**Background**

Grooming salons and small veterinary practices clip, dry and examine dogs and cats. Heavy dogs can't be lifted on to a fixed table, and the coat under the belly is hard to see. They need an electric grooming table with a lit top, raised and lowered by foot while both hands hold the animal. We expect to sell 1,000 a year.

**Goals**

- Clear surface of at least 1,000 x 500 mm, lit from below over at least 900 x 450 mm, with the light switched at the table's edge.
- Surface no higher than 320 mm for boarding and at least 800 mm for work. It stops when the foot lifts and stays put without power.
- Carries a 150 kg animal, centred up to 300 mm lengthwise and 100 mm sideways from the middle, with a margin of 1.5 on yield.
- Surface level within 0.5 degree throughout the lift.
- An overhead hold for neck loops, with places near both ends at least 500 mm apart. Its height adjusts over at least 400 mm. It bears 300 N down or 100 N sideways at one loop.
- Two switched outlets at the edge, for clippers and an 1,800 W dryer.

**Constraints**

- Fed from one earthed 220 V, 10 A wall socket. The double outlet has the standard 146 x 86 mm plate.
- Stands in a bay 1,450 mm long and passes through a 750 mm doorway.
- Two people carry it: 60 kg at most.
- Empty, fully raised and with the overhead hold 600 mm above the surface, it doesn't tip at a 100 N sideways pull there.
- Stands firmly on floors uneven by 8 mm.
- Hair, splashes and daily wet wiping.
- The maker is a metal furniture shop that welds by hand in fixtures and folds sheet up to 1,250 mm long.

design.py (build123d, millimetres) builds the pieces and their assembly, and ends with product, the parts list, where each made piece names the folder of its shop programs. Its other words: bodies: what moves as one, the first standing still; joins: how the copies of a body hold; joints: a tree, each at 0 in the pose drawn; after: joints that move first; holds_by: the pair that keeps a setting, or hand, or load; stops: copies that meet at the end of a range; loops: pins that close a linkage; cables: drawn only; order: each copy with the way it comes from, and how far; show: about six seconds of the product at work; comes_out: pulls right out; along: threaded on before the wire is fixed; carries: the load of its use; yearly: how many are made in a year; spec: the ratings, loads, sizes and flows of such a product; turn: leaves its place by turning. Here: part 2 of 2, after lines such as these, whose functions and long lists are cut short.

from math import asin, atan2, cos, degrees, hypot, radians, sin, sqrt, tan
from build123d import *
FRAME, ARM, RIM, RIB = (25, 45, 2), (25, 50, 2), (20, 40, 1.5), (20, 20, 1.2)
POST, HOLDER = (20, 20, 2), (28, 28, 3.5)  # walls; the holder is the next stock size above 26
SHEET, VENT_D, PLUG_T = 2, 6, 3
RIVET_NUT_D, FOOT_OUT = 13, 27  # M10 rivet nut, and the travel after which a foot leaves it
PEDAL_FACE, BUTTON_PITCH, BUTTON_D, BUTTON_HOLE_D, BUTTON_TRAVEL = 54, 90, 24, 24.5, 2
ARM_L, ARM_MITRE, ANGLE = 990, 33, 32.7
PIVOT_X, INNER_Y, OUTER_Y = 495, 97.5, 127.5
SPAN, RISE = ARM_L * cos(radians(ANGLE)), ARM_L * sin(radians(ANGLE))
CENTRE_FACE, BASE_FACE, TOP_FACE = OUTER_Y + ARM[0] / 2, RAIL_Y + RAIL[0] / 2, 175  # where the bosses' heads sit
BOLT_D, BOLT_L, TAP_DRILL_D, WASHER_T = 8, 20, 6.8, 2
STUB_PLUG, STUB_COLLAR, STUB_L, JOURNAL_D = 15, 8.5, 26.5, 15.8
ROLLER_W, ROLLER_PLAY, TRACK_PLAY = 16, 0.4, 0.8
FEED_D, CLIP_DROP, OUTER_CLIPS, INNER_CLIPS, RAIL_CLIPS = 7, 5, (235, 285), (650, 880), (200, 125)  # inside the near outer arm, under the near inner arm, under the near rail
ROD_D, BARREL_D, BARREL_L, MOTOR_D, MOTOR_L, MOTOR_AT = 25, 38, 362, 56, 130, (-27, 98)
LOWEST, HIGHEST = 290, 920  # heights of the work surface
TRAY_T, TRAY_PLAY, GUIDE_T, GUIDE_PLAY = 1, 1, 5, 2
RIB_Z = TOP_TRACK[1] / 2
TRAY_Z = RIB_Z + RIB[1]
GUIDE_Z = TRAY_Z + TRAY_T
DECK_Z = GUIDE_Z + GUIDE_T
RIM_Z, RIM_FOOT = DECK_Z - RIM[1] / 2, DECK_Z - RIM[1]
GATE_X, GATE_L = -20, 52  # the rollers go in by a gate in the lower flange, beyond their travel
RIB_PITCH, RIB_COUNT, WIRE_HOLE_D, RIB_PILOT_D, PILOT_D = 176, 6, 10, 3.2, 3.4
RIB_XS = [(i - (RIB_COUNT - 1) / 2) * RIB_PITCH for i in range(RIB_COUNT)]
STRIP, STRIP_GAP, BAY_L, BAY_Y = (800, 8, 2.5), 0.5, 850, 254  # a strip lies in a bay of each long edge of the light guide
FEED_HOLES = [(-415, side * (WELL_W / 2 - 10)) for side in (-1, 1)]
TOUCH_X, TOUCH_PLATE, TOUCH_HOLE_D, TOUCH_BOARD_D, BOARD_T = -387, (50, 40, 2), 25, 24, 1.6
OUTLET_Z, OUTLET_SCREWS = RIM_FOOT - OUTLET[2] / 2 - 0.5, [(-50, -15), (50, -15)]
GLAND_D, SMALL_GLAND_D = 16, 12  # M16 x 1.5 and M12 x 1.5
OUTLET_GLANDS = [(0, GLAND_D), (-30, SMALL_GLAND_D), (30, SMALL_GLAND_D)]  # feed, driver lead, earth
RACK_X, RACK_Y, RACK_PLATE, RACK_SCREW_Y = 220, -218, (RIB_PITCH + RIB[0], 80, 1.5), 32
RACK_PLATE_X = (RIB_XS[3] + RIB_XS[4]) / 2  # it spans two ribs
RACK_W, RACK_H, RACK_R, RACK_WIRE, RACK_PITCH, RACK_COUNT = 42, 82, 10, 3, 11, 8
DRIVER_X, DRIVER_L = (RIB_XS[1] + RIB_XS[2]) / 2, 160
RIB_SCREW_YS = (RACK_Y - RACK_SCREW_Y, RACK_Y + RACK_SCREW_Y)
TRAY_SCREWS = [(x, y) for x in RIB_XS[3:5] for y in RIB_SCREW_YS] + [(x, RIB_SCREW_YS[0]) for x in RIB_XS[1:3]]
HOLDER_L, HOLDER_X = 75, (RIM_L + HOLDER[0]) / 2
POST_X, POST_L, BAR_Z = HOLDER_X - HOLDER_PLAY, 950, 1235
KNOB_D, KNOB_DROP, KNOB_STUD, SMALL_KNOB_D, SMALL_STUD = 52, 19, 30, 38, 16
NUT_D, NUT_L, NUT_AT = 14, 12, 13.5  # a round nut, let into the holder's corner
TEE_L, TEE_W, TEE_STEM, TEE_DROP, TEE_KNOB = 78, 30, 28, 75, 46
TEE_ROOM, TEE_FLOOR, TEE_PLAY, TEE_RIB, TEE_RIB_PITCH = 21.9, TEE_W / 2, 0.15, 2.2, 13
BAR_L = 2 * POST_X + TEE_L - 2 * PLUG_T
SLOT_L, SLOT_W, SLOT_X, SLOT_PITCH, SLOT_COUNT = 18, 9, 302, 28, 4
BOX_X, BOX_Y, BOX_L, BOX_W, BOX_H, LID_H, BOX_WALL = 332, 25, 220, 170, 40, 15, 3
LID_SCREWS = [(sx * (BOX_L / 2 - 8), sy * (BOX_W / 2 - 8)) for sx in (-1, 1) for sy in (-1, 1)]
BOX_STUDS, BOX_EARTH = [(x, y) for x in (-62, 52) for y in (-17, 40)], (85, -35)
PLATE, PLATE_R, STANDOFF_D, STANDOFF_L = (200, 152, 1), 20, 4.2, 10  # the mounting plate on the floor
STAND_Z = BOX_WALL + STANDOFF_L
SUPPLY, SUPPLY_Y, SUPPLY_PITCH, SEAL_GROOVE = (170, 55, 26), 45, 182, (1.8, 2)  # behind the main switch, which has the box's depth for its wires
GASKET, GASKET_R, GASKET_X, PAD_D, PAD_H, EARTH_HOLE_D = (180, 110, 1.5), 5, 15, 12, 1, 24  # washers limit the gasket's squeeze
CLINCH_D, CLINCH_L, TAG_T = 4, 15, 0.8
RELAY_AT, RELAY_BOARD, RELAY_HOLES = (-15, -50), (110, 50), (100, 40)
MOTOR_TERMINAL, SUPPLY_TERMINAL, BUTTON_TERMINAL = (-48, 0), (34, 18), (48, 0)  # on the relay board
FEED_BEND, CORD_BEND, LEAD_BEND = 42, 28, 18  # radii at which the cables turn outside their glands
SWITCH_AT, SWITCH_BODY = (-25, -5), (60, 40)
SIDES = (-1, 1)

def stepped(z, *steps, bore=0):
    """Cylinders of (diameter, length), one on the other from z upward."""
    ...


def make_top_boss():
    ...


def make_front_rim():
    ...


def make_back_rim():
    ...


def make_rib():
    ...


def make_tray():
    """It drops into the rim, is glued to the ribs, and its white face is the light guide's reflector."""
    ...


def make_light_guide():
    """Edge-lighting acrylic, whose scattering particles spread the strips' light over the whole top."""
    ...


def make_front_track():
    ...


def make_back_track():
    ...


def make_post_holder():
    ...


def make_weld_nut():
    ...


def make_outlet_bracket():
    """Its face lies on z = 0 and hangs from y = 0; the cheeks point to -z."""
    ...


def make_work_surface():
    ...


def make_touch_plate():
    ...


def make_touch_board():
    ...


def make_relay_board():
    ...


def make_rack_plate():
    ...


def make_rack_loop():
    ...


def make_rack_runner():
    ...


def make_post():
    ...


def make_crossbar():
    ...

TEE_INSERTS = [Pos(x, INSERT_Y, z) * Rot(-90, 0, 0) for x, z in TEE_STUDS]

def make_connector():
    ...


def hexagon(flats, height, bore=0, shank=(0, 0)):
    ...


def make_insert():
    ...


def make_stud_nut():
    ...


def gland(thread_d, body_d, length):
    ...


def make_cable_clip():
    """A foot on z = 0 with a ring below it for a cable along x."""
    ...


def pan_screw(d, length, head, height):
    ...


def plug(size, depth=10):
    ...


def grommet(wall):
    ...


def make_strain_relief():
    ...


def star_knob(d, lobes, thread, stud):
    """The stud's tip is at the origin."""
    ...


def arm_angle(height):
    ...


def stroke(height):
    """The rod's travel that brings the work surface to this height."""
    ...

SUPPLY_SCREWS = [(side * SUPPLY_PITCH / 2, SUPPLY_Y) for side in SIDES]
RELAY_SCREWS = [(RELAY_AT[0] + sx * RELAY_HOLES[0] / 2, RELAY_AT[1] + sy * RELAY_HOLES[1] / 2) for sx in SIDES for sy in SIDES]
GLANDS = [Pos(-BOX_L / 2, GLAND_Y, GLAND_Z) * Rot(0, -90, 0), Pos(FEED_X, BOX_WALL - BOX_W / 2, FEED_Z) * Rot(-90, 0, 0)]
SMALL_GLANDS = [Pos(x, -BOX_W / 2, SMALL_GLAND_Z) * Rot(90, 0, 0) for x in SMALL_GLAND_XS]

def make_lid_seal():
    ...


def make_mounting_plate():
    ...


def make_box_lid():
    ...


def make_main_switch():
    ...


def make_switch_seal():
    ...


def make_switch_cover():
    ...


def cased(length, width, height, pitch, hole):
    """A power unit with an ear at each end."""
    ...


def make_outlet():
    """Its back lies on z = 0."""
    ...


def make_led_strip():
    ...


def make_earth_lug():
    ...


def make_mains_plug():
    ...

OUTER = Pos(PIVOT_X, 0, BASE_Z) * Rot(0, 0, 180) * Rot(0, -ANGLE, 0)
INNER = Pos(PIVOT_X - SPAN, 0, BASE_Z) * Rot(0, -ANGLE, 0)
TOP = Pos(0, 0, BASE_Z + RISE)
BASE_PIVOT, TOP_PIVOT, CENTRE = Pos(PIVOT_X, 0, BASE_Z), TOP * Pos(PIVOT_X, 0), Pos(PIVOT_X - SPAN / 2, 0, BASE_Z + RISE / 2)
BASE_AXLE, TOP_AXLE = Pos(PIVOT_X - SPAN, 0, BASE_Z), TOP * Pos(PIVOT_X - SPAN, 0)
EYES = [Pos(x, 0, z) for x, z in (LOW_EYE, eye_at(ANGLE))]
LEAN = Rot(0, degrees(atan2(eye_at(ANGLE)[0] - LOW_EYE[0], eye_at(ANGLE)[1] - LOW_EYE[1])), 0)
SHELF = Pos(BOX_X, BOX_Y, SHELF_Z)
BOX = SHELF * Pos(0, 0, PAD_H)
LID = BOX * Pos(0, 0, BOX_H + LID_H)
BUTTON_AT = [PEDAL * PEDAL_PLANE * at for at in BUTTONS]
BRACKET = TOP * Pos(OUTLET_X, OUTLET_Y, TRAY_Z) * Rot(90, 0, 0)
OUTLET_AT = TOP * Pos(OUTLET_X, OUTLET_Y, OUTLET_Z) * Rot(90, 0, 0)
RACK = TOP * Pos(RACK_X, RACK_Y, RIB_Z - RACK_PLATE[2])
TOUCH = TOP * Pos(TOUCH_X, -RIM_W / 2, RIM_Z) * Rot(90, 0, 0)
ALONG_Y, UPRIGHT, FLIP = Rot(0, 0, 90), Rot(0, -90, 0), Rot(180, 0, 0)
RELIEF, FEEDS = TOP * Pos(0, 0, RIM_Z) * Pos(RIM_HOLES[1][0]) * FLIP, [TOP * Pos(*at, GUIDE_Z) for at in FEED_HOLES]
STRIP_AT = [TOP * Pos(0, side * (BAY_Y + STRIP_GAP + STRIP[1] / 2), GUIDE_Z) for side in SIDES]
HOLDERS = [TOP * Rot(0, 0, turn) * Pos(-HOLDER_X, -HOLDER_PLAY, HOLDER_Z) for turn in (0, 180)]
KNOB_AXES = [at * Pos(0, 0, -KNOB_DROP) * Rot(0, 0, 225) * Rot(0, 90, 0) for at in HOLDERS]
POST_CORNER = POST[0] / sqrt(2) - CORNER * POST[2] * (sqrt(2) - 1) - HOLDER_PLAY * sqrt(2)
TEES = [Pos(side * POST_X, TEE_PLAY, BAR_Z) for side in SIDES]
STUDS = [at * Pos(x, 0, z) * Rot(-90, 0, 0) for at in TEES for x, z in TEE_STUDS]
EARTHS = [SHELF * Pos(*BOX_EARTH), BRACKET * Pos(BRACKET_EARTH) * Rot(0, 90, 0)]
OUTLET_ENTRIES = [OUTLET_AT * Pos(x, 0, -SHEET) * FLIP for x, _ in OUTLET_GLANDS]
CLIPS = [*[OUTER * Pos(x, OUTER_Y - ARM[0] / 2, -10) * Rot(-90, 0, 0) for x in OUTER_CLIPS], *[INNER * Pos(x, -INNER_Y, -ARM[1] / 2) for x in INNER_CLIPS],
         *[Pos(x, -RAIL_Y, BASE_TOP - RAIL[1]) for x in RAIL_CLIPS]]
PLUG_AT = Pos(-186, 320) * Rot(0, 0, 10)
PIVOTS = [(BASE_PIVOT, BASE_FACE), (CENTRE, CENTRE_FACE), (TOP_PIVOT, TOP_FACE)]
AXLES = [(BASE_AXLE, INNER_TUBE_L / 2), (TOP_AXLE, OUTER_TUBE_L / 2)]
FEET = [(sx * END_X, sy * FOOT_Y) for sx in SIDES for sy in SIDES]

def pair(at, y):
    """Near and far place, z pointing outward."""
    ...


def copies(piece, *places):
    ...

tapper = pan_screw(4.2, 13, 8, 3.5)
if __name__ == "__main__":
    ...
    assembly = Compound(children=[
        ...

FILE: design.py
        *copies(stepped(0, (PAD_D, PAD_H), bore=4.3), *[SHELF * Pos(*at) for at in BOX_STUDS]),  # Spacer washer
        BOX * Pos(0, 0, BOX_WALL) * make_mounting_plate(),  # Mounting plate-1
        *copies(stepped(0, (STANDOFF_D, STANDOFF_L), bore=3), *[BOX * Pos(*at, BOX_WALL) for at in SUPPLY_SCREWS + RELAY_SCREWS]),  # Standoff

        BOX * make_lid_seal(),  # Lid seal-1
        LID * make_box_lid(),  # Box lid-1
        LID * Pos(*SWITCH_AT) * make_main_switch(),  # Main switch-1
        LID * Pos(*SWITCH_AT) * make_switch_seal(),  # Switch seal-1
        LID * Pos(*SWITCH_AT) * make_switch_cover(),  # Switch cover-1
        BOX * Pos(0, SUPPLY_Y, STAND_Z) * cased(*SUPPLY, SUPPLY_PITCH, 3.2),  # Power supply-1
        BOX * Pos(*RELAY_AT, STAND_Z) * make_relay_board(),  # Relay board-1
        *copies(gland(GLAND_D, 21, 25), *[BOX * at for at in GLANDS], OUTLET_ENTRIES[0]),  # Gland
        *copies(gland(SMALL_GLAND_D, 16.7, 22), *[BOX * at for at in SMALL_GLANDS], *OUTLET_ENTRIES[1:]),  # Small gland
        *copies(hexagon(20, 5, GLAND_D), *[BOX * at * Pos(0, 0, -BOX_WALL - 5) for at in GLANDS]),  # Gland nut
        *copies(hexagon(15, 5, SMALL_GLAND_D), *[BOX * at * Pos(0, 0, -BOX_WALL - 5) for at in SMALL_GLANDS]),  # Small gland nut
        *copies(stepped(0, (CLINCH_D, CLINCH_L)), *[SHELF * Pos(*at, -SHEET) for at in BOX_STUDS], *[at * Pos(0, 0, -SHEET) for at in EARTHS]),  # Clinch stud
        *copies(pan_screw(3, 6, 5.6, 2.4), *[BOX * Pos(*at, STAND_Z + 1.5) for at in SUPPLY_SCREWS], *[BOX * Pos(*at, STAND_Z + BOARD_T) for at in RELAY_SCREWS]),  # Board screw
        *copies(tapper, *[BOX * Pos(*at, BOX_H + 4) for at in LID_SCREWS]),  # Lid screw
        *copies(make_earth_lug(), *EARTHS),  # Earth lug
        *copies(make_stud_nut(), *[BOX * Pos(*at, BOX_WALL + PLATE[2]) for at in BOX_STUDS], *[at * Pos(0, 0, TAG_T) for at in EARTHS]),  # Stud nut
        *copies(make_cable_clip(), *CLIPS),  # Cable clip
        PLUG_AT * make_mains_plug(),  # Mains plug-1
        TOP * Pos(0, 0, RIM_Z) * make_front_rim(),  # Front rim-1
        TOP * Pos(0, 0, RIM_Z) * Rot(0, 0, 180) * make_back_rim(),  # Back rim-1
        *copies(make_rib(), *[TOP * Pos(x, 0, RIB_Z + RIB[1] / 2) * ALONG_Y for x in RIB_XS]),  # Rib
        TOP * Pos(0, 0, TRAY_Z) * make_tray(),  # Tray-1
        pair(TOP, TOP_FACE)[0] * make_front_track(),  # Front track-1
        pair(TOP, TOP_FACE)[1] * make_back_track(),  # Back track-1
        *copies(make_top_boss(), *pair(*PIVOTS[2])),  # Top boss
        *copies(make_post_holder(), *[at * ALONG_Y * UPRIGHT for at in HOLDERS]),  # Post holder
        *copies(make_weld_nut(), *[at * Pos(0, 0, NUT_AT) for at in KNOB_AXES]),  # Weld nut
        BRACKET * make_outlet_bracket(),  # Outlet bracket-1
        OUTLET_AT * make_outlet(),  # Outlet-1
        *copies(tapper, *[OUTLET_AT * Pos(*at, -SHEET) * FLIP for at in OUTLET_SCREWS]),  # Outlet screw
        RACK * Pos(RACK_PLATE_X - RACK_X, 0) * make_rack_plate(),  # Rack plate-1
        *copies(make_rack_loop(), *[RACK * at for at in GridLocations(RACK_PITCH, 0, RACK_COUNT, 1)]),  # Rack loop
        RACK * Pos(0, 0, RACK_WIRE / 2 - RACK_H) * make_rack_runner(),  # Rack runner-1
        TOP * Pos(DRIVER_X, RIB_SCREW_YS[0], RIB_Z) * FLIP * cased(DRIVER_L, 40, 17, RIB_PITCH, 4.5),  # LED driver-1
        *copies(tapper, *[TOP * Pos(*at, RIB_Z - 1.5) * FLIP for at in TRAY_SCREWS]),  # Tray screw
        *copies(make_led_strip(), *STRIP_AT),  # LED strip
        TOP * Pos(0, 0, GUIDE_Z) * make_light_guide(),  # Light guide-1
        *copies(grommet(TRAY_T), *FEEDS),  # Tray grommet
        RELIEF * make_strain_relief(),  # Strain relief-1
        TOUCH * make_touch_plate(),  # Touch plate-1
        TOUCH * FLIP * make_touch_board(),  # Touch board-1
        TOP * Pos(0, 0, DECK_Z) * make_work_surface(),  # Work surface-1
        *copies(star_knob(KNOB_D, 5, 10, KNOB_STUD), *[at * Pos(0, 0, POST_CORNER) for at in KNOB_AXES]),  # Clamp knob
        *copies(make_post(), *[Pos(side * POST_X, 0, BAR_Z - TEE_FLOOR - POST_L) * UPRIGHT for side in SIDES]),  # Post
        Pos(0, 0, BAR_Z) * Rot(90, 0, 0) * make_crossbar(),  # Crossbar-1
        *copies(plug(POST), *[Pos(side * POST_X, 0, BAR_Z - TEE_FLOOR - POST_L) * FLIP for side in SIDES], *[Pos(side * BAR_L / 2, 0, BAR_Z) * Rot(0, 90 * side, 0) for side in SIDES]),  # Tube plug
        *copies(make_connector(), *TEES),  # Connector

        *copies(make_insert(), *[tee * at for tee in TEES for at in TEE_INSERTS]),  # Insert
        *copies(star_knob(SMALL_KNOB_D, 7, 8, SMALL_STUD), *[at * Pos(0, 0, POST[0] / 2 - TEE_PLAY) for at in STUDS]),  # Bar knob
    ])


def names(piece, *numbers):
    return [f"{piece}-{n}" for n in numbers]


def upto(piece, count):
    return names(piece, *range(1, count + 1))


def point(place, x=0, y=0, z=0):
    return list((place * Pos(x, y, z)).position)


def way(place, x=0, y=0, z=1):
    return list((place * Pos(x, y, z)).position - place.position)


def through(place, *zs):
    return [point(place, z=z) for z in zs]


def quarter(gland, mouth, radius, toward):
    """A cable leaves a gland's mouth and turns a quarter circle, toward an angle about the gland's axis."""
    return [point(gland * Rot(0, 0, toward) * Pos(radius, 0, mouth) * Rot(0, angle, 0), -radius) for angle in (0, 30, 60, 90)]


def join(kind, some, others):
    """Each of some with each of the others."""
    return [[a, b, kind] for a in some for b in others]


def paired(kind, some, others):
    return [[a, b, kind] for a, b in zip(some, others)]


def put(some, direction, travel=60):
    return {"put": some, "from": direction, "travel": travel}


def both_sides(piece, *nears, travel=60):
    """Steps that put the near copies in from the front and their partners from behind."""
    return [put(names(piece, *[n + k for n in nears]), [0, side, 0], travel) for k, side in enumerate(SIDES)]

def cable(d, finish, *legs):
    """Each leg is a body and the points that it carries."""
    stops = [(body, Vector(at)) for body, *points in legs for at in points]
    ways = [(stops[min(i + 1, len(stops) - 1)][1] - stops[max(i - 1, 0)][1]).normalized() for i in range(len(stops))]
    return {"d": d, "finish": finish, "through": [[body, list(at), list(to)] for (body, at), to in zip(stops, ways)]}


def twin(*legs):
    """A red and a black wire side by side."""
    return [cable(1.6, f"{colour} plastic", *[(body, *[Vector(at) + Vector(1, 1, 0) * side * 1.2 for at in points]) for body, *points in legs])
            for colour, side in zip(("red", "black"), SIDES)]


def made(material, finish, *pieces):
    return {piece: {"folder": piece.lower().replace(" ", "_"), "material": material, "finish": finish} for piece in pieces}


def bought(name, material, finish, **more):
    return {"bought": name, "material": material, "finish": finish, **more}


def thread(male, d, pitch, start, end, at=Pos()):
    return {"male": male, "d": d, "pitch": pitch, "from": point(at, z=start), "to": point(at, z=end)}


X, Y, Z, BACK_X, DOWN = [1, 0, 0], [0, 1, 0], [0, 0, 1], [-1, 0, 0], [0, 0, -1]
WHITE, STEEL, RATED = "#e9e9ec paint", "mild steel S235", 1470
MOVING = 390  # newtons of the top, the overhead arm and half the scissor, with 40 for a skirt
# The rod only pushes and the top comes down by its weight, so the drive can't pull it on to a foot or jack the base up on the posts
ACTUATOR = "linear actuator 24 V 150 W, 12000 N, 230 stroke, push-only, self-locking worm drive with adjustable limit switches"
BUTTON, FOOT = "momentary push button 24 V with white LED, 24 mm, IP65, with ring nut", "levelling foot M10 x 42, 58 mm pad"
ENCLOSURE, MAIN_SWITCH = "enclosure 220 x 170 x 55, IP65, with holes cut to order", "snap-in main switch 250 V with 10 A fuse and flip cover"
OUTER_ARMS, INNER_ARMS, TRACKS, RIMS = names("Arm", 1, 2), names("Arm", 3, 4), ["Front track-1", "Back track-1"], ["Front rim-1", "Back rim-1"]
BAR_FALL = BAR_Z - TEE_DROP - point(HOLDERS[0], z=HOLDER_L / 2)[2]
DECK_TILT = 3  # the deck goes on tilted, its gates over the rollers, and slides along to its pivot
STRIPS = upto("LED strip", 2)
RELAY = BOX * Pos(*RELAY_AT, STAND_Z + BOARD_T)
DRIVER = TOP * Pos(DRIVER_X, RIB_SCREW_YS[0], RIB_Z - 9)
STRIP_LEADS = [[*through(feed, -30, -8, 3), point(strip, -STRIP[0] / 2, 0, STRIP[2] / 2)] for feed, strip in zip(FEEDS, STRIP_AT)]
TOUCH_LEAD = [point(RELIEF, 26, -36, -8), point(RELIEF, 10, -14, 10), *through(RELIEF, 10, -6), point(TOUCH, 0, -4, -BOARD_T - 5)]
SWITCH_IN, SWITCH_OUT = (point(LID * Pos(*SWITCH_AT), x, 0, -12) for x in (-20, 20))
CLIP_EYES = [point(at, z=-CLIP_DROP) for at in CLIPS]
EARTH_TAGS = [point(at, 0, 10, TAG_T / 2) for at in EARTHS]

product = {
    "name": "Electric scissor-lift grooming table",
    "yearly": 1000,
    "pieces": {
        **made(STEEL, WHITE, "End tube", "Rest post", "Shelf", "Pedal housing", "Boss", "Top boss", "Outer tube", "Inner tube",
               "Stub axle", "Front rim", "Back rim", "Rib", "Outlet bracket"),
        **made("aluminium 5052-H32", WHITE, "Tray"),
        **made("galvanised steel DX51D", "zinc steel", "Mounting plate"),
        **made("structural steel S355", WHITE, "Rail", "Base track", "Front track", "Back track", "Cross tube", "Base lug", "Arm", "Thrust beam",
               "Beam lug", "Post holder"),
        **made("steel C45", "zinc steel", "Centre shaft", "Top shaft"),
        **made("alloy steel 42CrMo4", "zinc steel", "Base shaft", "Clevis pin"),  # the shaft's bar is bought quenched and tempered
        **made("acetal (POM)", "black plastic", "Base roller", "Top roller"),
        **made("stainless steel 304", "chrome", "Post", "Crossbar", "Rack plate", "Rack loop", "Rack runner"),  # bright stainless, not plated
        **made("PA6-GF30", "black plastic", "Connector"),
        **made("acrylic", "#ffffff opal plastic", "Work surface"),
        **made("acrylic", "clear", "Light guide"),
        **made("acrylic", "white plastic", "Touch plate"),
        **made("foam", "black rubber", "Box gasket"),  # closed-cell EPDM
        **made("FR4", "green plastic", "Touch board", "Relay board"),
        "Rivet nut": bought("rivet nut M10", STEEL, "zinc steel", threads=[thread(False, 10, 1.5, -1.5, 18)]),
        "Weld nut": {"folder": "weld_nut", "material": STEEL, "finish": WHITE, "threads": [thread(False, 10, 1.5, 0, NUT_L)]},
        "Foot pad": bought(FOOT, "PA6", "black plastic"),
        "Foot stem": bought(FOOT, STEEL, "zinc steel", threads=[thread(True, 10, 1.5, 33, 70)]),
        "Lock nut": {"bought": "ISO4035 M10"},
        "End plug": bought("ribbed tube plug 45 x 25", "LDPE", "white plastic"),
        "Rest plug": bought("ribbed tube plug 50 x 25", "LDPE", "white plastic"),
        "Tube plug": bought("ribbed tube plug 20 x 20", "LDPE", "black plastic"),
        "Button body": bought(BUTTON, "PC", "white plastic", threads=[thread(True, BUTTON_D, 1.5, 0, -20)]),
        "Button cap": bought(BUTTON, "PC", "white plastic"),
        "Button nut": bought("ring nut M24 x 1.5", "PA6", "black plastic", threads=[thread(False, BUTTON_D, 1.5, 0, 5)]),
        "Pin clip": {"bought": "DIN6799 9"},
        "Bush": bought("oiled flanged bush 16 x 20 x 25, flange 24 x 2", "sintered bronze", "bronze"),
        "Washer": bought("large washer ISO 7093 M8", STEEL, "zinc steel"),
        "Spacer washer": bought("large washer ISO 7093 M4", STEEL, "zinc steel"),
        "Bolt": bought("hexagon bolt ISO 4017 M8 x 20, 8.8, with locking patch", "bolt steel 23MnB4", "zinc steel", threads=[thread(True, BOLT_D, 1.25, 0, -BOLT_L)]),
        "Bolt cap": bought("push-on cap for M8 bolt head", "LDPE", "white plastic"),
        "Actuator": bought(ACTUATOR, "aluminium A380", "#a3a3a6 paint", grams=3200),
        "Actuator rod": bought(ACTUATOR, "steel C45", "zinc steel", grams=700),
        "Control box": bought(ENCLOSURE, "ABS V0", "#c4beb6 plastic", threads=[
            thread(False, d, 1.5, 0, -BOX_WALL, at) for d, places in ((GLAND_D, GLANDS), (SMALL_GLAND_D, SMALL_GLANDS)) for at in places]),
        "Box lid": bought("lid of " + ENCLOSURE, "ABS V0", "#c4beb6 plastic"),
        "Lid seal": bought("seal of " + ENCLOSURE, "rubber EPDM", "black rubber"),
        "Main switch": bought(MAIN_SWITCH, "PC V0", "light grey plastic", grams=90),
        "Switch seal": bought(MAIN_SWITCH, "rubber EPDM", "black rubber"),
        "Switch cover": bought(MAIN_SWITCH, "PC V0", "#26262a plastic"),
        "Power supply": bought("slim enclosed power supply 220 V to 24 V 200 W", "aluminium 5052-H32", "aluminium", grams=480),
        "LED driver": bought("sealed LED driver 220 V to 24 V 40 W", "PC V0", "white plastic", grams=180),
        "LED strip": bought("self-adhesive side-emitting LED strip 24 V 15 W, 800 mm, 6000 K", "silicone", "white plastic"),
        "Outlet": bought("switched double outlet 250 V 10 A with USB, in surface box", "PC V0", "white plastic", inside="black plastic", grams=260,
                         threads=[thread(False, d, 1.5, 0, 8, Pos(x, 0)) for x, d in OUTLET_GLANDS]),
        "Mains plug": bought("earthed mains plug 250 V 10 A with 30 mA residual-current device", "PC V0", "black plastic"),
        "Gland": {"bought": "GLAND M16", "finish": "white plastic"},
        "Small gland": {"bought": "GLAND M12", "finish": "black plastic"},
        "Gland nut": bought("gland lock nut M16 x 1.5", "PA6", "white plastic", threads=[thread(False, GLAND_D, 1.5, 0, 5)]),
        "Small gland nut": bought("gland lock nut M12 x 1.5", "PA6", "black plastic", threads=[thread(False, SMALL_GLAND_D, 1.5, 0, 5)]),
        "Tray grommet": bought("grommet for 10 mm hole, 1 mm wall", "rubber EPDM", "black rubber"),
        "Strain relief": bought("strain relief grommet for 10 mm hole", "rubber EPDM", "black rubber"),
        "Earth lug": bought("ring terminal M4", "copper", "tin"),
        "Clinch stud": {"bought": "STUD M4x15"},
        "Standoff": {"bought": "STANDOFF M3x10"},
        "Stud nut": {"bought": "ISO10511 M4"},
        "Cable clip": bought("weld-on clip for 7 mm cable", STEEL, WHITE),
        **{piece: {"bought": "TAPPING 4.2x13"} for piece in ("Lid screw", "Outlet screw", "Tray screw")},
        "Board screw": {"bought": "ISO7045 M3x6"},
        "Insert": {"bought": "ISO4032 M8"},
        "Clamp knob": bought("star knob 52 with steel stud M10 x 30", STEEL, "black plastic", grams=55, threads=[thread(True, 10, 1.5, 0, KNOB_STUD)]),
        "Bar knob": bought("star knob 38 with steel stud M8 x 16", STEEL, "black plastic", grams=22, threads=[thread(True, 8, 1.25, 0, SMALL_STUD)]),
    },
    "bodies": {
        "base": ["Rail-1"],
        "outer arms": [*OUTER_ARMS, *upto("Outer tube", 2), "Thrust beam-1", *upto("Beam lug", 2), *names("Boss", 3, 4), *names("Stub axle", 3, 4),
                       *names("Bush", 1, 2), "Centre shaft-1", "Clevis pin-2", "Pin clip-2", *upto("Cable clip", 2),
                       *[f"{piece}-{n}" for piece in ("Washer", "Bolt", "Bolt cap") for n in (3, 4)]],
        "inner arms": [*INNER_ARMS, *upto("Inner tube", 3), *upto("Stub axle", 2), *names("Bush", 3, 4, 5, 6), *names("Cable clip", 3, 4)],
        "top": [*RIMS, *TRACKS, *STRIPS, *upto("Rib", RIB_COUNT), *upto("Rack loop", RACK_COUNT), *upto("Tray screw", len(TRAY_SCREWS)),
                "Earth lug-2", "Clinch stud-6", "Stud nut-6", "Gland-3", *names("Small gland", 3, 4),
                *[f"{piece}-{n}" for piece in ("Top boss", "Post holder", "Weld nut", "Outlet screw", "Tray grommet") for n in (1, 2)],
                *[f"{piece}-{n}" for piece in ("Washer", "Bolt", "Bolt cap") for n in (5, 6)],
                *[f"{piece}-1" for piece in ("Tray", "Top shaft", "Outlet bracket", "Outlet", "Rack plate", "Rack runner", "LED driver",
                                             "Light guide", "Strain relief", "Touch plate", "Touch board", "Work surface")]],
        "overhead": [*upto("Post", 2), "Crossbar-1", *upto("Connector", 2), *upto("Tube plug", 4), *upto("Insert", 4), *upto("Bar knob", 4)],
        "actuator": ["Actuator-1"], "rod": ["Actuator rod-1"],
        "left knob": ["Clamp knob-1"], "right knob": ["Clamp knob-2"], "down button": ["Button cap-1"], "up button": ["Button cap-2"],
        **{f"foot {n}": [f"{piece}-{n}" for piece in ("Foot pad", "Foot stem", "Lock nut")] for n in (1, 2, 3, 4)},
        **{f"{level} roller {n}": [f"{level.title()} roller-{n}"] for level in ("base", "top") for n in (1, 2)},
    },
    "joins": [  # MIG welds on the frames before they are coated; TIG on the rack
        *join("weld", upto("End tube", 2), upto("Rail", 2)),
        *join("weld", upto("Base track", 2), ["End tube-1"]),
        *paired("weld", upto("Base track", 2) + upto("Boss", 2), upto("Rail", 2) * 2),
        *paired("weld", upto("Rest post", 4), names("End tube", 1, 1, 2, 2)),
        *join("weld", [*upto("Rail", 2), *upto("Base lug", 2), "Shelf-1"], ["Cross tube-1"]),
        ["Pedal housing-1", "Rail-1", "weld"],
        *join("weld", OUTER_ARMS, [*upto("Outer tube", 2), "Thrust beam-1"]),
        *join("weld", INNER_ARMS, upto("Inner tube", 3)),
        *join("weld", upto("Beam lug", 2), ["Thrust beam-1"]),
        *paired("weld", names("Boss", 3, 4), OUTER_ARMS),
        *paired("weld", upto("Stub axle", 4), names("Inner tube", 1, 1) + names("Outer tube", 2, 2)),
        [*RIMS, "weld"],
        *join("weld", RIMS, [*upto("Rib", RIB_COUNT), *upto("Post holder", 2)]),
        *join("weld", upto("Rib", RIB_COUNT), TRACKS),
        ["Outlet bracket-1", "Rib-6", "weld"],  # its cheek lies against the rib
        *paired("weld", upto("Cable clip", 6), names("Arm", 1, 1, 3, 3) + names("Rail", 1, 1)),
        *paired("weld", RIMS + upto("Top boss", 2) + ["Outlet bracket-1"], TRACKS * 3),
        *paired("weld", upto("Weld nut", 2), upto("Post holder", 2)),
        *join("weld", upto("Rack loop", RACK_COUNT), ["Rack plate-1", "Rack runner-1"]),
        *paired("crimp", upto("Rivet nut", 4), names("End tube", 1, 1, 2, 2)),
        *paired("press", upto("Clinch stud", 6), ["Shelf-1"] * 5 + ["Outlet bracket-1"]),
        *paired("press", upto("End plug", 4), names("End tube", 1, 1, 2, 2)),
        *paired("press", upto("Rest plug", 4), upto("Rest post", 4)),
        *paired("press", upto("Tube plug", 4), upto("Post", 2) + names("Crossbar", 1, 1)),
        *paired("press", upto("Bush", 6), names("Outer tube", 1, 1) + names("Inner tube", 2, 2, 3, 3)),
        *paired("press", upto("Bolt cap", 6), upto("Bolt", 6)),
        *paired("overmould", names("Connector", 1, 1, 2, 2), upto("Insert", 4)),
        *join("press", upto("Standoff", 6), ["Mounting plate-1"]),
        ["Main switch-1", "Box lid-1", "snap"],
        *paired("rests", ["Light guide-1", "Work surface-1"], ["Tray-1", "Light guide-1"]),
        *join("glue", [*upto("Rib", RIB_COUNT), *STRIPS], ["Tray-1"]),  # drawn without thickness
        *join("glue", ["Front rim-1", "Touch board-1"], ["Touch plate-1"]),  # acrylic foam tape, drawn without thickness
        *join("glue", RIMS, ["Work surface-1"]),  # a thin silicone seal on the rim alone, which a knife parts for service; drawn without thickness
    ],
    "joints": [
        {"name": "base pivot", "type": "hinge", "on": "base", "moves": "outer arms", "at": point(BASE_PIVOT), "axis": Y},
        {"name": "centre pivot", "type": "hinge", "on": "outer arms", "moves": "inner arms", "at": point(CENTRE), "axis": Y},
        {"name": "top pivot", "type": "hinge", "on": "inner arms", "moves": "top", "at": point(TOP_PIVOT), "axis": Y},
        {"name": "actuator eye", "type": "hinge", "on": "base", "moves": "actuator", "at": point(EYES[0]), "axis": Y},
        # For the lowest 110 mm the bar is set higher; if it isn't, the top stops on its posts, and the base stays on the floor
        {"name": "lift", "type": "slide", "on": "actuator", "moves": "rod", "at": point(EYES[1]), "axis": way(LEAN),
         "range": [stroke(LOWEST), stroke(HIGHEST)], "after": {"bar height": 150}, "holds_by": ["Actuator-1", "Actuator rod-1"]},
        {"name": "bar height", "type": "slide", "on": "top", "moves": "overhead", "at": point(HOLDERS[0]), "axis": Z, "range": [-BAR_FALL, POST_L - TEE_DROP + TEE_FLOOR + HOLDER_L - BAR_FALL],
         "after": {"left clamp": 360, "right clamp": 360, "lift": stroke(HIGHEST)}, "comes_out": True, "holds_by": ["Clamp knob-1", "Post-1"]},
        *[{"name": f"{side} clamp", "type": "screw", "on": "top", "moves": f"{side} knob", "at": point(at), "axis": way(at), "pitch": 1.5,
           "range": [0, 9 * 360], "comes_out": True} for side, at in zip(("left", "right"), KNOB_AXES)],
        *[{"name": f"levelling {n}", "type": "screw", "on": "base", "moves": f"foot {n}", "at": [*at, 0], "axis": DOWN, "pitch": 1.5,
           "range": [0, 360 * FOOT_OUT / 1.5], "comes_out": True, "holds_by": [f"Lock nut-{n}", f"Rivet nut-{n}"]} for n, at in enumerate(FEET, 1)],
        *[{"name": name, "type": "slide", "on": "base", "moves": f"{name} button", "at": point(at), "axis": way(at, z=-1), "range": [0, BUTTON_TRAVEL]}
          for name, at in zip(("down", "up"), BUTTON_AT)],
        *[{"name": f"{level} roller {n}", "type": "hinge", "on": arms, "moves": f"{level} roller {n}", "at": point(axle), "axis": Y}
          for level, arms, axle in (("base", "inner arms", BASE_AXLE), ("top", "outer arms", TOP_AXLE)) for n in (1, 2)],
    ],
    "loops": [
        *[{"between": [level, f"{level} roller {n}"], "type": "slot", "at": point(at, z=STUB_COLLAR + ROLLER_W / 2), "axis": Y, "along": X}
          for level, axle in zip(("base", "top"), AXLES) for n, at in enumerate(pair(*axle), 1)],
        {"between": ["rod", "outer arms"], "at": point(EYES[1]), "axis": Y},
    ],
    # Limit switches end the lift both ways; at the bottom the tracks settle on all four rest posts and unload the actuator
    "stops": [*[{"joint": "lift", "at": stroke(LOWEST), "between": [track, rest]} for track, rest in zip(TRACKS * 2, upto("Rest plug", 4))],
              {"joint": "bar height", "at": -BAR_FALL, "between": ["Connector-1", "Post holder-1"]}],
    "cables": [
        cable(8, "black rubber", ("base", point(PLUG_AT, -61, 0, 11), (-340, 300, 4), (-360, 235, 4), (-285, 160, 4), (-150, 112, 4), (-25, 80, 6), (25, 45, 42),
                                  (75, 58, 97), (133, 65, 132), (167, 31, 138), *quarter(BOX * GLANDS[0], 25, CORD_BEND, 45)[::-1], *through(BOX * GLANDS[0], 0, -12),
                                  point(BOX, -84, -22, 22), point(BOX, -56, -5, 26), SWITCH_IN)),
        cable(FEED_D, "light grey rubber", ("base", SWITCH_OUT, point(BOX, 8, -5, 26), point(BOX, 55, -18, 24), *through(BOX * GLANDS[1], 30, 10),
                                            *quarter(BOX * GLANDS[1] * FLIP, 8, FEED_BEND, 110), (377, -108, 164)),
              ("outer arms", *CLIP_EYES[:2], point(OUTER, 320, 108, -13), point(OUTER, 380, 108, -42), point(OUTER, 440, 73, -42)),
              ("inner arms", point(INNER, 555, -54, -17), point(INNER, 610, -80, -31), *CLIP_EYES[2:4],
                             point(INNER, 918, -100, -42), point(INNER, 930, -128, -59), point(INNER, 910, -159, -51)),
              ("top", *quarter(OUTLET_ENTRIES[0], 25, FEED_BEND, 35)[::-1], *through(OUTLET_ENTRIES[0], 0, -10))),
        *twin(("base", SWITCH_OUT, point(BOX, 10, 2, 30), point(BOX, 60, 4, 30), point(BOX, 70, SUPPLY_Y - SUPPLY[1] / 2, 28))),
        cable(5, "white rubber", ("top", *through(OUTLET_ENTRIES[1], -10, 22, 34), point(RACK, 70, 36, -66), point(RACK, 0, 34, -30),
                                  point(DRIVER, 170, 30), point(DRIVER, DRIVER_L / 2, 10))),
        *[cable(3, "green plastic", ("base", *run, point(BOX, 85, -18, 16), point(BOX, 85, -26, 8), EARTH_TAGS[0]))
          for run in ([SWITCH_IN, point(BOX, -30, 6, 22), point(BOX, 60, -4, 18)], [SWITCH_OUT, point(BOX, 10, -14, 32), point(BOX, 60, -12, 28)],
                      [point(BOX, 78, SUPPLY_Y - SUPPLY[1] / 2, 28), point(BOX, 82, 2, 24)])],
        cable(3, "green plastic", ("top", *through(OUTLET_ENTRIES[2], -10, 22, 34), point(OUTLET_AT, 55, 8, -56), point(OUTLET_AT, 80, 20, -56), EARTH_TAGS[1])),
        # 24 V drive; four cores run under the rail to the up button, and three of them on to the down button
        *twin(("base", point(BOX, 30, SUPPLY_Y - SUPPLY[1] / 2, 34), point(BOX, 22, -14, 40), point(RELAY, *SUPPLY_TERMINAL, 5))),
        cable(5, "grey rubber", ("base", point(RELAY, *MOTOR_TERMINAL, 5), *through(BOX * SMALL_GLANDS[0], -12, 0), *quarter(BOX * SMALL_GLANDS[0], 22, LEAD_BEND, 200),
                                 (223, -95, 95), (187, -77, 80), (166, -96, 66)),
              ("actuator", point(EYES[0] * LEAN, 23, -MOTOR_L, 66), point(EYES[0] * LEAN, 19, -MOTOR_L, 87),
                           point(EYES[0] * LEAN, MOTOR_AT[0] + MOTOR_D / 2, -MOTOR_L + 12, MOTOR_AT[1]))),
        cable(5, "grey rubber", ("base", point(RELAY, *BUTTON_TERMINAL, 5), *through(BOX * SMALL_GLANDS[1], -12, 0), *quarter(BOX * SMALL_GLANDS[1], 22, LEAD_BEND, 270),
                                 (290, -101, 70), (287, -115, 45), (270, -144, 37), (245, -156, 39), *CLIP_EYES[4:],
                                 (88, -171, 38), (75, -203, 39), *through(BUTTON_AT[1], -32, -20))),
        cable(4, "grey rubber", ("base", *through(BUTTON_AT[0], -20, -30), *through(BUTTON_AT[1], -30, -20))),

        # 24 V light: driver, touch board, then a pair of wires to each strip
        cable(3, "black rubber", ("top", point(DRIVER, -DRIVER_L / 2, -10), point(DRIVER, -150, 10, 2), *TOUCH_LEAD)),
        cable(3, "black rubber", ("top", *TOUCH_LEAD[::-1], *STRIP_LEADS[0])),
        cable(3, "black rubber", ("top", *STRIP_LEADS[0][::-1][:3], *[point(TOP, FEED_HOLES[0][0], side * 230, RIB_Z + 12) for side in SIDES], *STRIP_LEADS[1][1:])),
    ],
    "order": [  # each frame is welded, reamed, has its stubs welded in and is coated before its bushes, plugs and electrics go in
        {"put": upto("Rail", 2)},
        put(["Cross tube-1"], Z), put(upto("Base lug", 2), BACK_X, 80),
        {"group": "shelf", "steps": [{"put": ["Shelf-1"]}, put(upto("Clinch stud", 5), DOWN)]}, put(["@shelf"], Z),
        put(["End tube-1"], BACK_X), put(["End tube-2"], X), put(upto("Base track", 2), Z), put(upto("Rest post", 4), Z),
        *both_sides("Boss", 1), put(["Pedal housing-1"], Z), put(names("Cable clip", 5, 6), DOWN, 20),
        put(upto("Rivet nut", 4), DOWN),
        *[step for n in (1, 2, 3, 4) for step in (
            {"group": f"foot {n}", "steps": [{"put": [f"Foot pad-{n}", f"Foot stem-{n}"]}, put([f"Lock nut-{n}"], Z)]}, put([f"@foot {n}"], DOWN))],
        *both_sides("End plug", 1, 3), put(upto("Rest plug", 4), Z),
        *[put([f"Button body-{n}", f"Button cap-{n}"], way(BUTTON_AT[0])) for n in (1, 2)], put(upto("Button nut", 2), way(BUTTON_AT[0], z=-1), 25),
        {"group": "box", "steps": [
            {"put": ["Control box-1"]}, put(["Gland-1"], BACK_X, 20), put(upto("Small gland", 2), [0, -1, 0], 20),
            put(["Gland nut-1"], X, 15), put(upto("Small gland nut", 2), Y, 15)]},

        {"group": "plate", "steps": [{"put": ["Mounting plate-1"]}, put(upto("Standoff", 6), DOWN)]},
        put(["Box gasket-1", *upto("Spacer washer", 4)], Z), put(["@box"], Z), put(["@plate"], Z), put(["Earth lug-1"], Z), put(upto("Stud nut", 5), Z),
        put(["Gland-2"], Y, 20), put(["Gland nut-2"], [0, -1, 0], 15),
        put(["Power supply-1", "Relay board-1"], Z), put(upto("Board screw", 6), Z),
        {"group": "lid", "steps": [{"put": ["Box lid-1"]}, put(["Main switch-1", "Switch seal-1", "Switch cover-1"], Z)]},
        put(["Mains plug-1"], Z), put(["Lid seal-1"], Z), put(["@lid"], Z), put(upto("Lid screw", 4), Z),
        {"group": "inner", "steps": [
            {"put": INNER_ARMS}, put(upto("Inner tube", 3), Y, 260), *both_sides("Stub axle", 1), put(names("Cable clip", 3, 4), way(INNER, z=-1), 20),
            *both_sides("Bush", 3, 5), *both_sides("Base roller", 1)]},
        {"put": ["@inner"], "path": [[320, 0, 0], [0, 0, 250]]},
        {"group": "outer", "steps": [
            {"put": ["Thrust beam-1"]}, put(upto("Beam lug", 2), way(OUTER, -1, 0, 0)), *both_sides("Arm", 1), put(upto("Outer tube", 2), Y, 320),
            *both_sides("Boss", 3), *both_sides("Stub axle", 3), put(upto("Cable clip", 2), Y, 20), *both_sides("Bush", 1), *both_sides("Top roller", 1)]},
        {"put": ["@outer"], "path": [[0, 0, 180], way(INNER, 700, 0, 0)]},
        put(["Base shaft-1", "Centre shaft-1"], Y, 380),
        {"put": ["Actuator-1", "Actuator rod-1"], "path": [way(OUTER, z=-60), [0, 0, -480]]},
        put(upto("Clevis pin", 2), Y, 45), put(upto("Pin clip", 2), BACK_X, 25),
        {"group": "deck", "steps": [
            {"put": ["Front rim-1"]}, put(["Back rim-1"], Y), put(upto("Rib", RIB_COUNT), Z), put(TRACKS, DOWN),
            *both_sides("Top boss", 1, travel=65), put(upto("Post holder", 2), Z, 90), *[put([f"Weld nut-{n}"], way(at)) for n, at in enumerate(KNOB_AXES, 1)],
            {"group": "bracket", "steps": [{"put": ["Outlet bracket-1"]}, put(["Clinch stud-6"], BACK_X, 20)]}, put(["@bracket"], DOWN), put(["Tray-1"], Z),
            put(["Outlet-1"], DOWN, 100), put([*upto("Outlet screw", 2), "Gland-3", *names("Small gland", 3, 4)], Y, 30), put(["Earth lug-2"], X), put(["Stud nut-6"], X),
            {"group": "rack", "steps": [{"put": ["Rack plate-1"]}, put(upto("Rack loop", RACK_COUNT), DOWN), put(["Rack runner-1"], X, 100)]},
            put(["@rack"], DOWN, 100), put(["LED driver-1"], DOWN), put(upto("Tray screw", len(TRAY_SCREWS)), DOWN, 100),
            put([*STRIPS, *upto("Tray grommet", 2), "Light guide-1"], Z), put(["Strain relief-1"], DOWN),
            {"group": "touch", "steps": [{"put": ["Touch plate-1"]}, put(["Touch board-1"], Y)]}, put(["@touch"], [0, -1, 0]),
            put(["Work surface-1"], Z)]},
        {"put": ["@deck"], "turn": {"at": point(TOP_AXLE), "axis": Y, "angle": -DECK_TILT},
         "path": [way(Rot(0, -DECK_TILT, 0), *move) for move in ((PIVOT_X - SPAN - GATE_X, 0, 0), (0, 0, 150))]},
        put(["Top shaft-1"], Y, 380),
        *[step for piece in ("Washer", "Bolt", "Bolt cap") for step in both_sides(piece, 1, 3, travel=200) + both_sides(piece, 5)],
        put(upto("Post", 2), Z, 420), put(upto("Tube plug", 2), DOWN), *[put([f"Clamp knob-{n}"], way(at)) for n, at in enumerate(KNOB_AXES, 1)],
        *[step for n in (1, 2) for step in (
            {"group": f"tee {n}", "steps": [{"put": names("Insert", 2 * n - 1, 2 * n)}, put([f"Connector-{n}"], [0, -1, 0])]}, put([f"@tee {n}"], Z, 80))],
        put(["Crossbar-1"], X, BAR_L + 50),
        put(["Tube plug-3"], BACK_X), put(["Tube plug-4"], X), put(upto("Bar knob", 4), Y),
    ],
    "show": [
        {"move": {"up": BUTTON_TRAVEL}, "seconds": 0.2}, {"move": {"lift": stroke(HIGHEST)}, "seconds": 1.5}, {"move": {"up": 0}, "seconds": 0.2},
        {"light": True, "seconds": 0.8},
        {"move": {"down": BUTTON_TRAVEL}, "seconds": 0.2}, {"move": {"lift": stroke(430)}, "seconds": 2.5}, {"move": {"down": 0}, "seconds": 0.2},
        {"move": {"up": BUTTON_TRAVEL}, "seconds": 0.2}, {"move": {"lift": 0}, "seconds": 1}, {"move": {"up": 0}, "seconds": 0.2},
    ],
    "carries": [{"on": ["Work surface-1"], "newtons": RATED}],
    "spec": {"size": [None, 640, None], "volts": 220, "watts": 190,
             "loads": [{"on": "Crossbar-1", "newtons": newtons, "way": pull, "at": [SLOT_X, 0, BAR_Z]} for newtons, pull in ((300, DOWN), (100, Y))],
             "work": [{"drive": "lift", "by": "motor", "out": "base pivot", "travel": arm_angle(HIGHEST) - arm_angle(LOWEST),
                       "newtons": (RATED + MOVING) * ARM_L * cos(radians(arm_angle(LOWEST))), "rated": 12000}]},
}
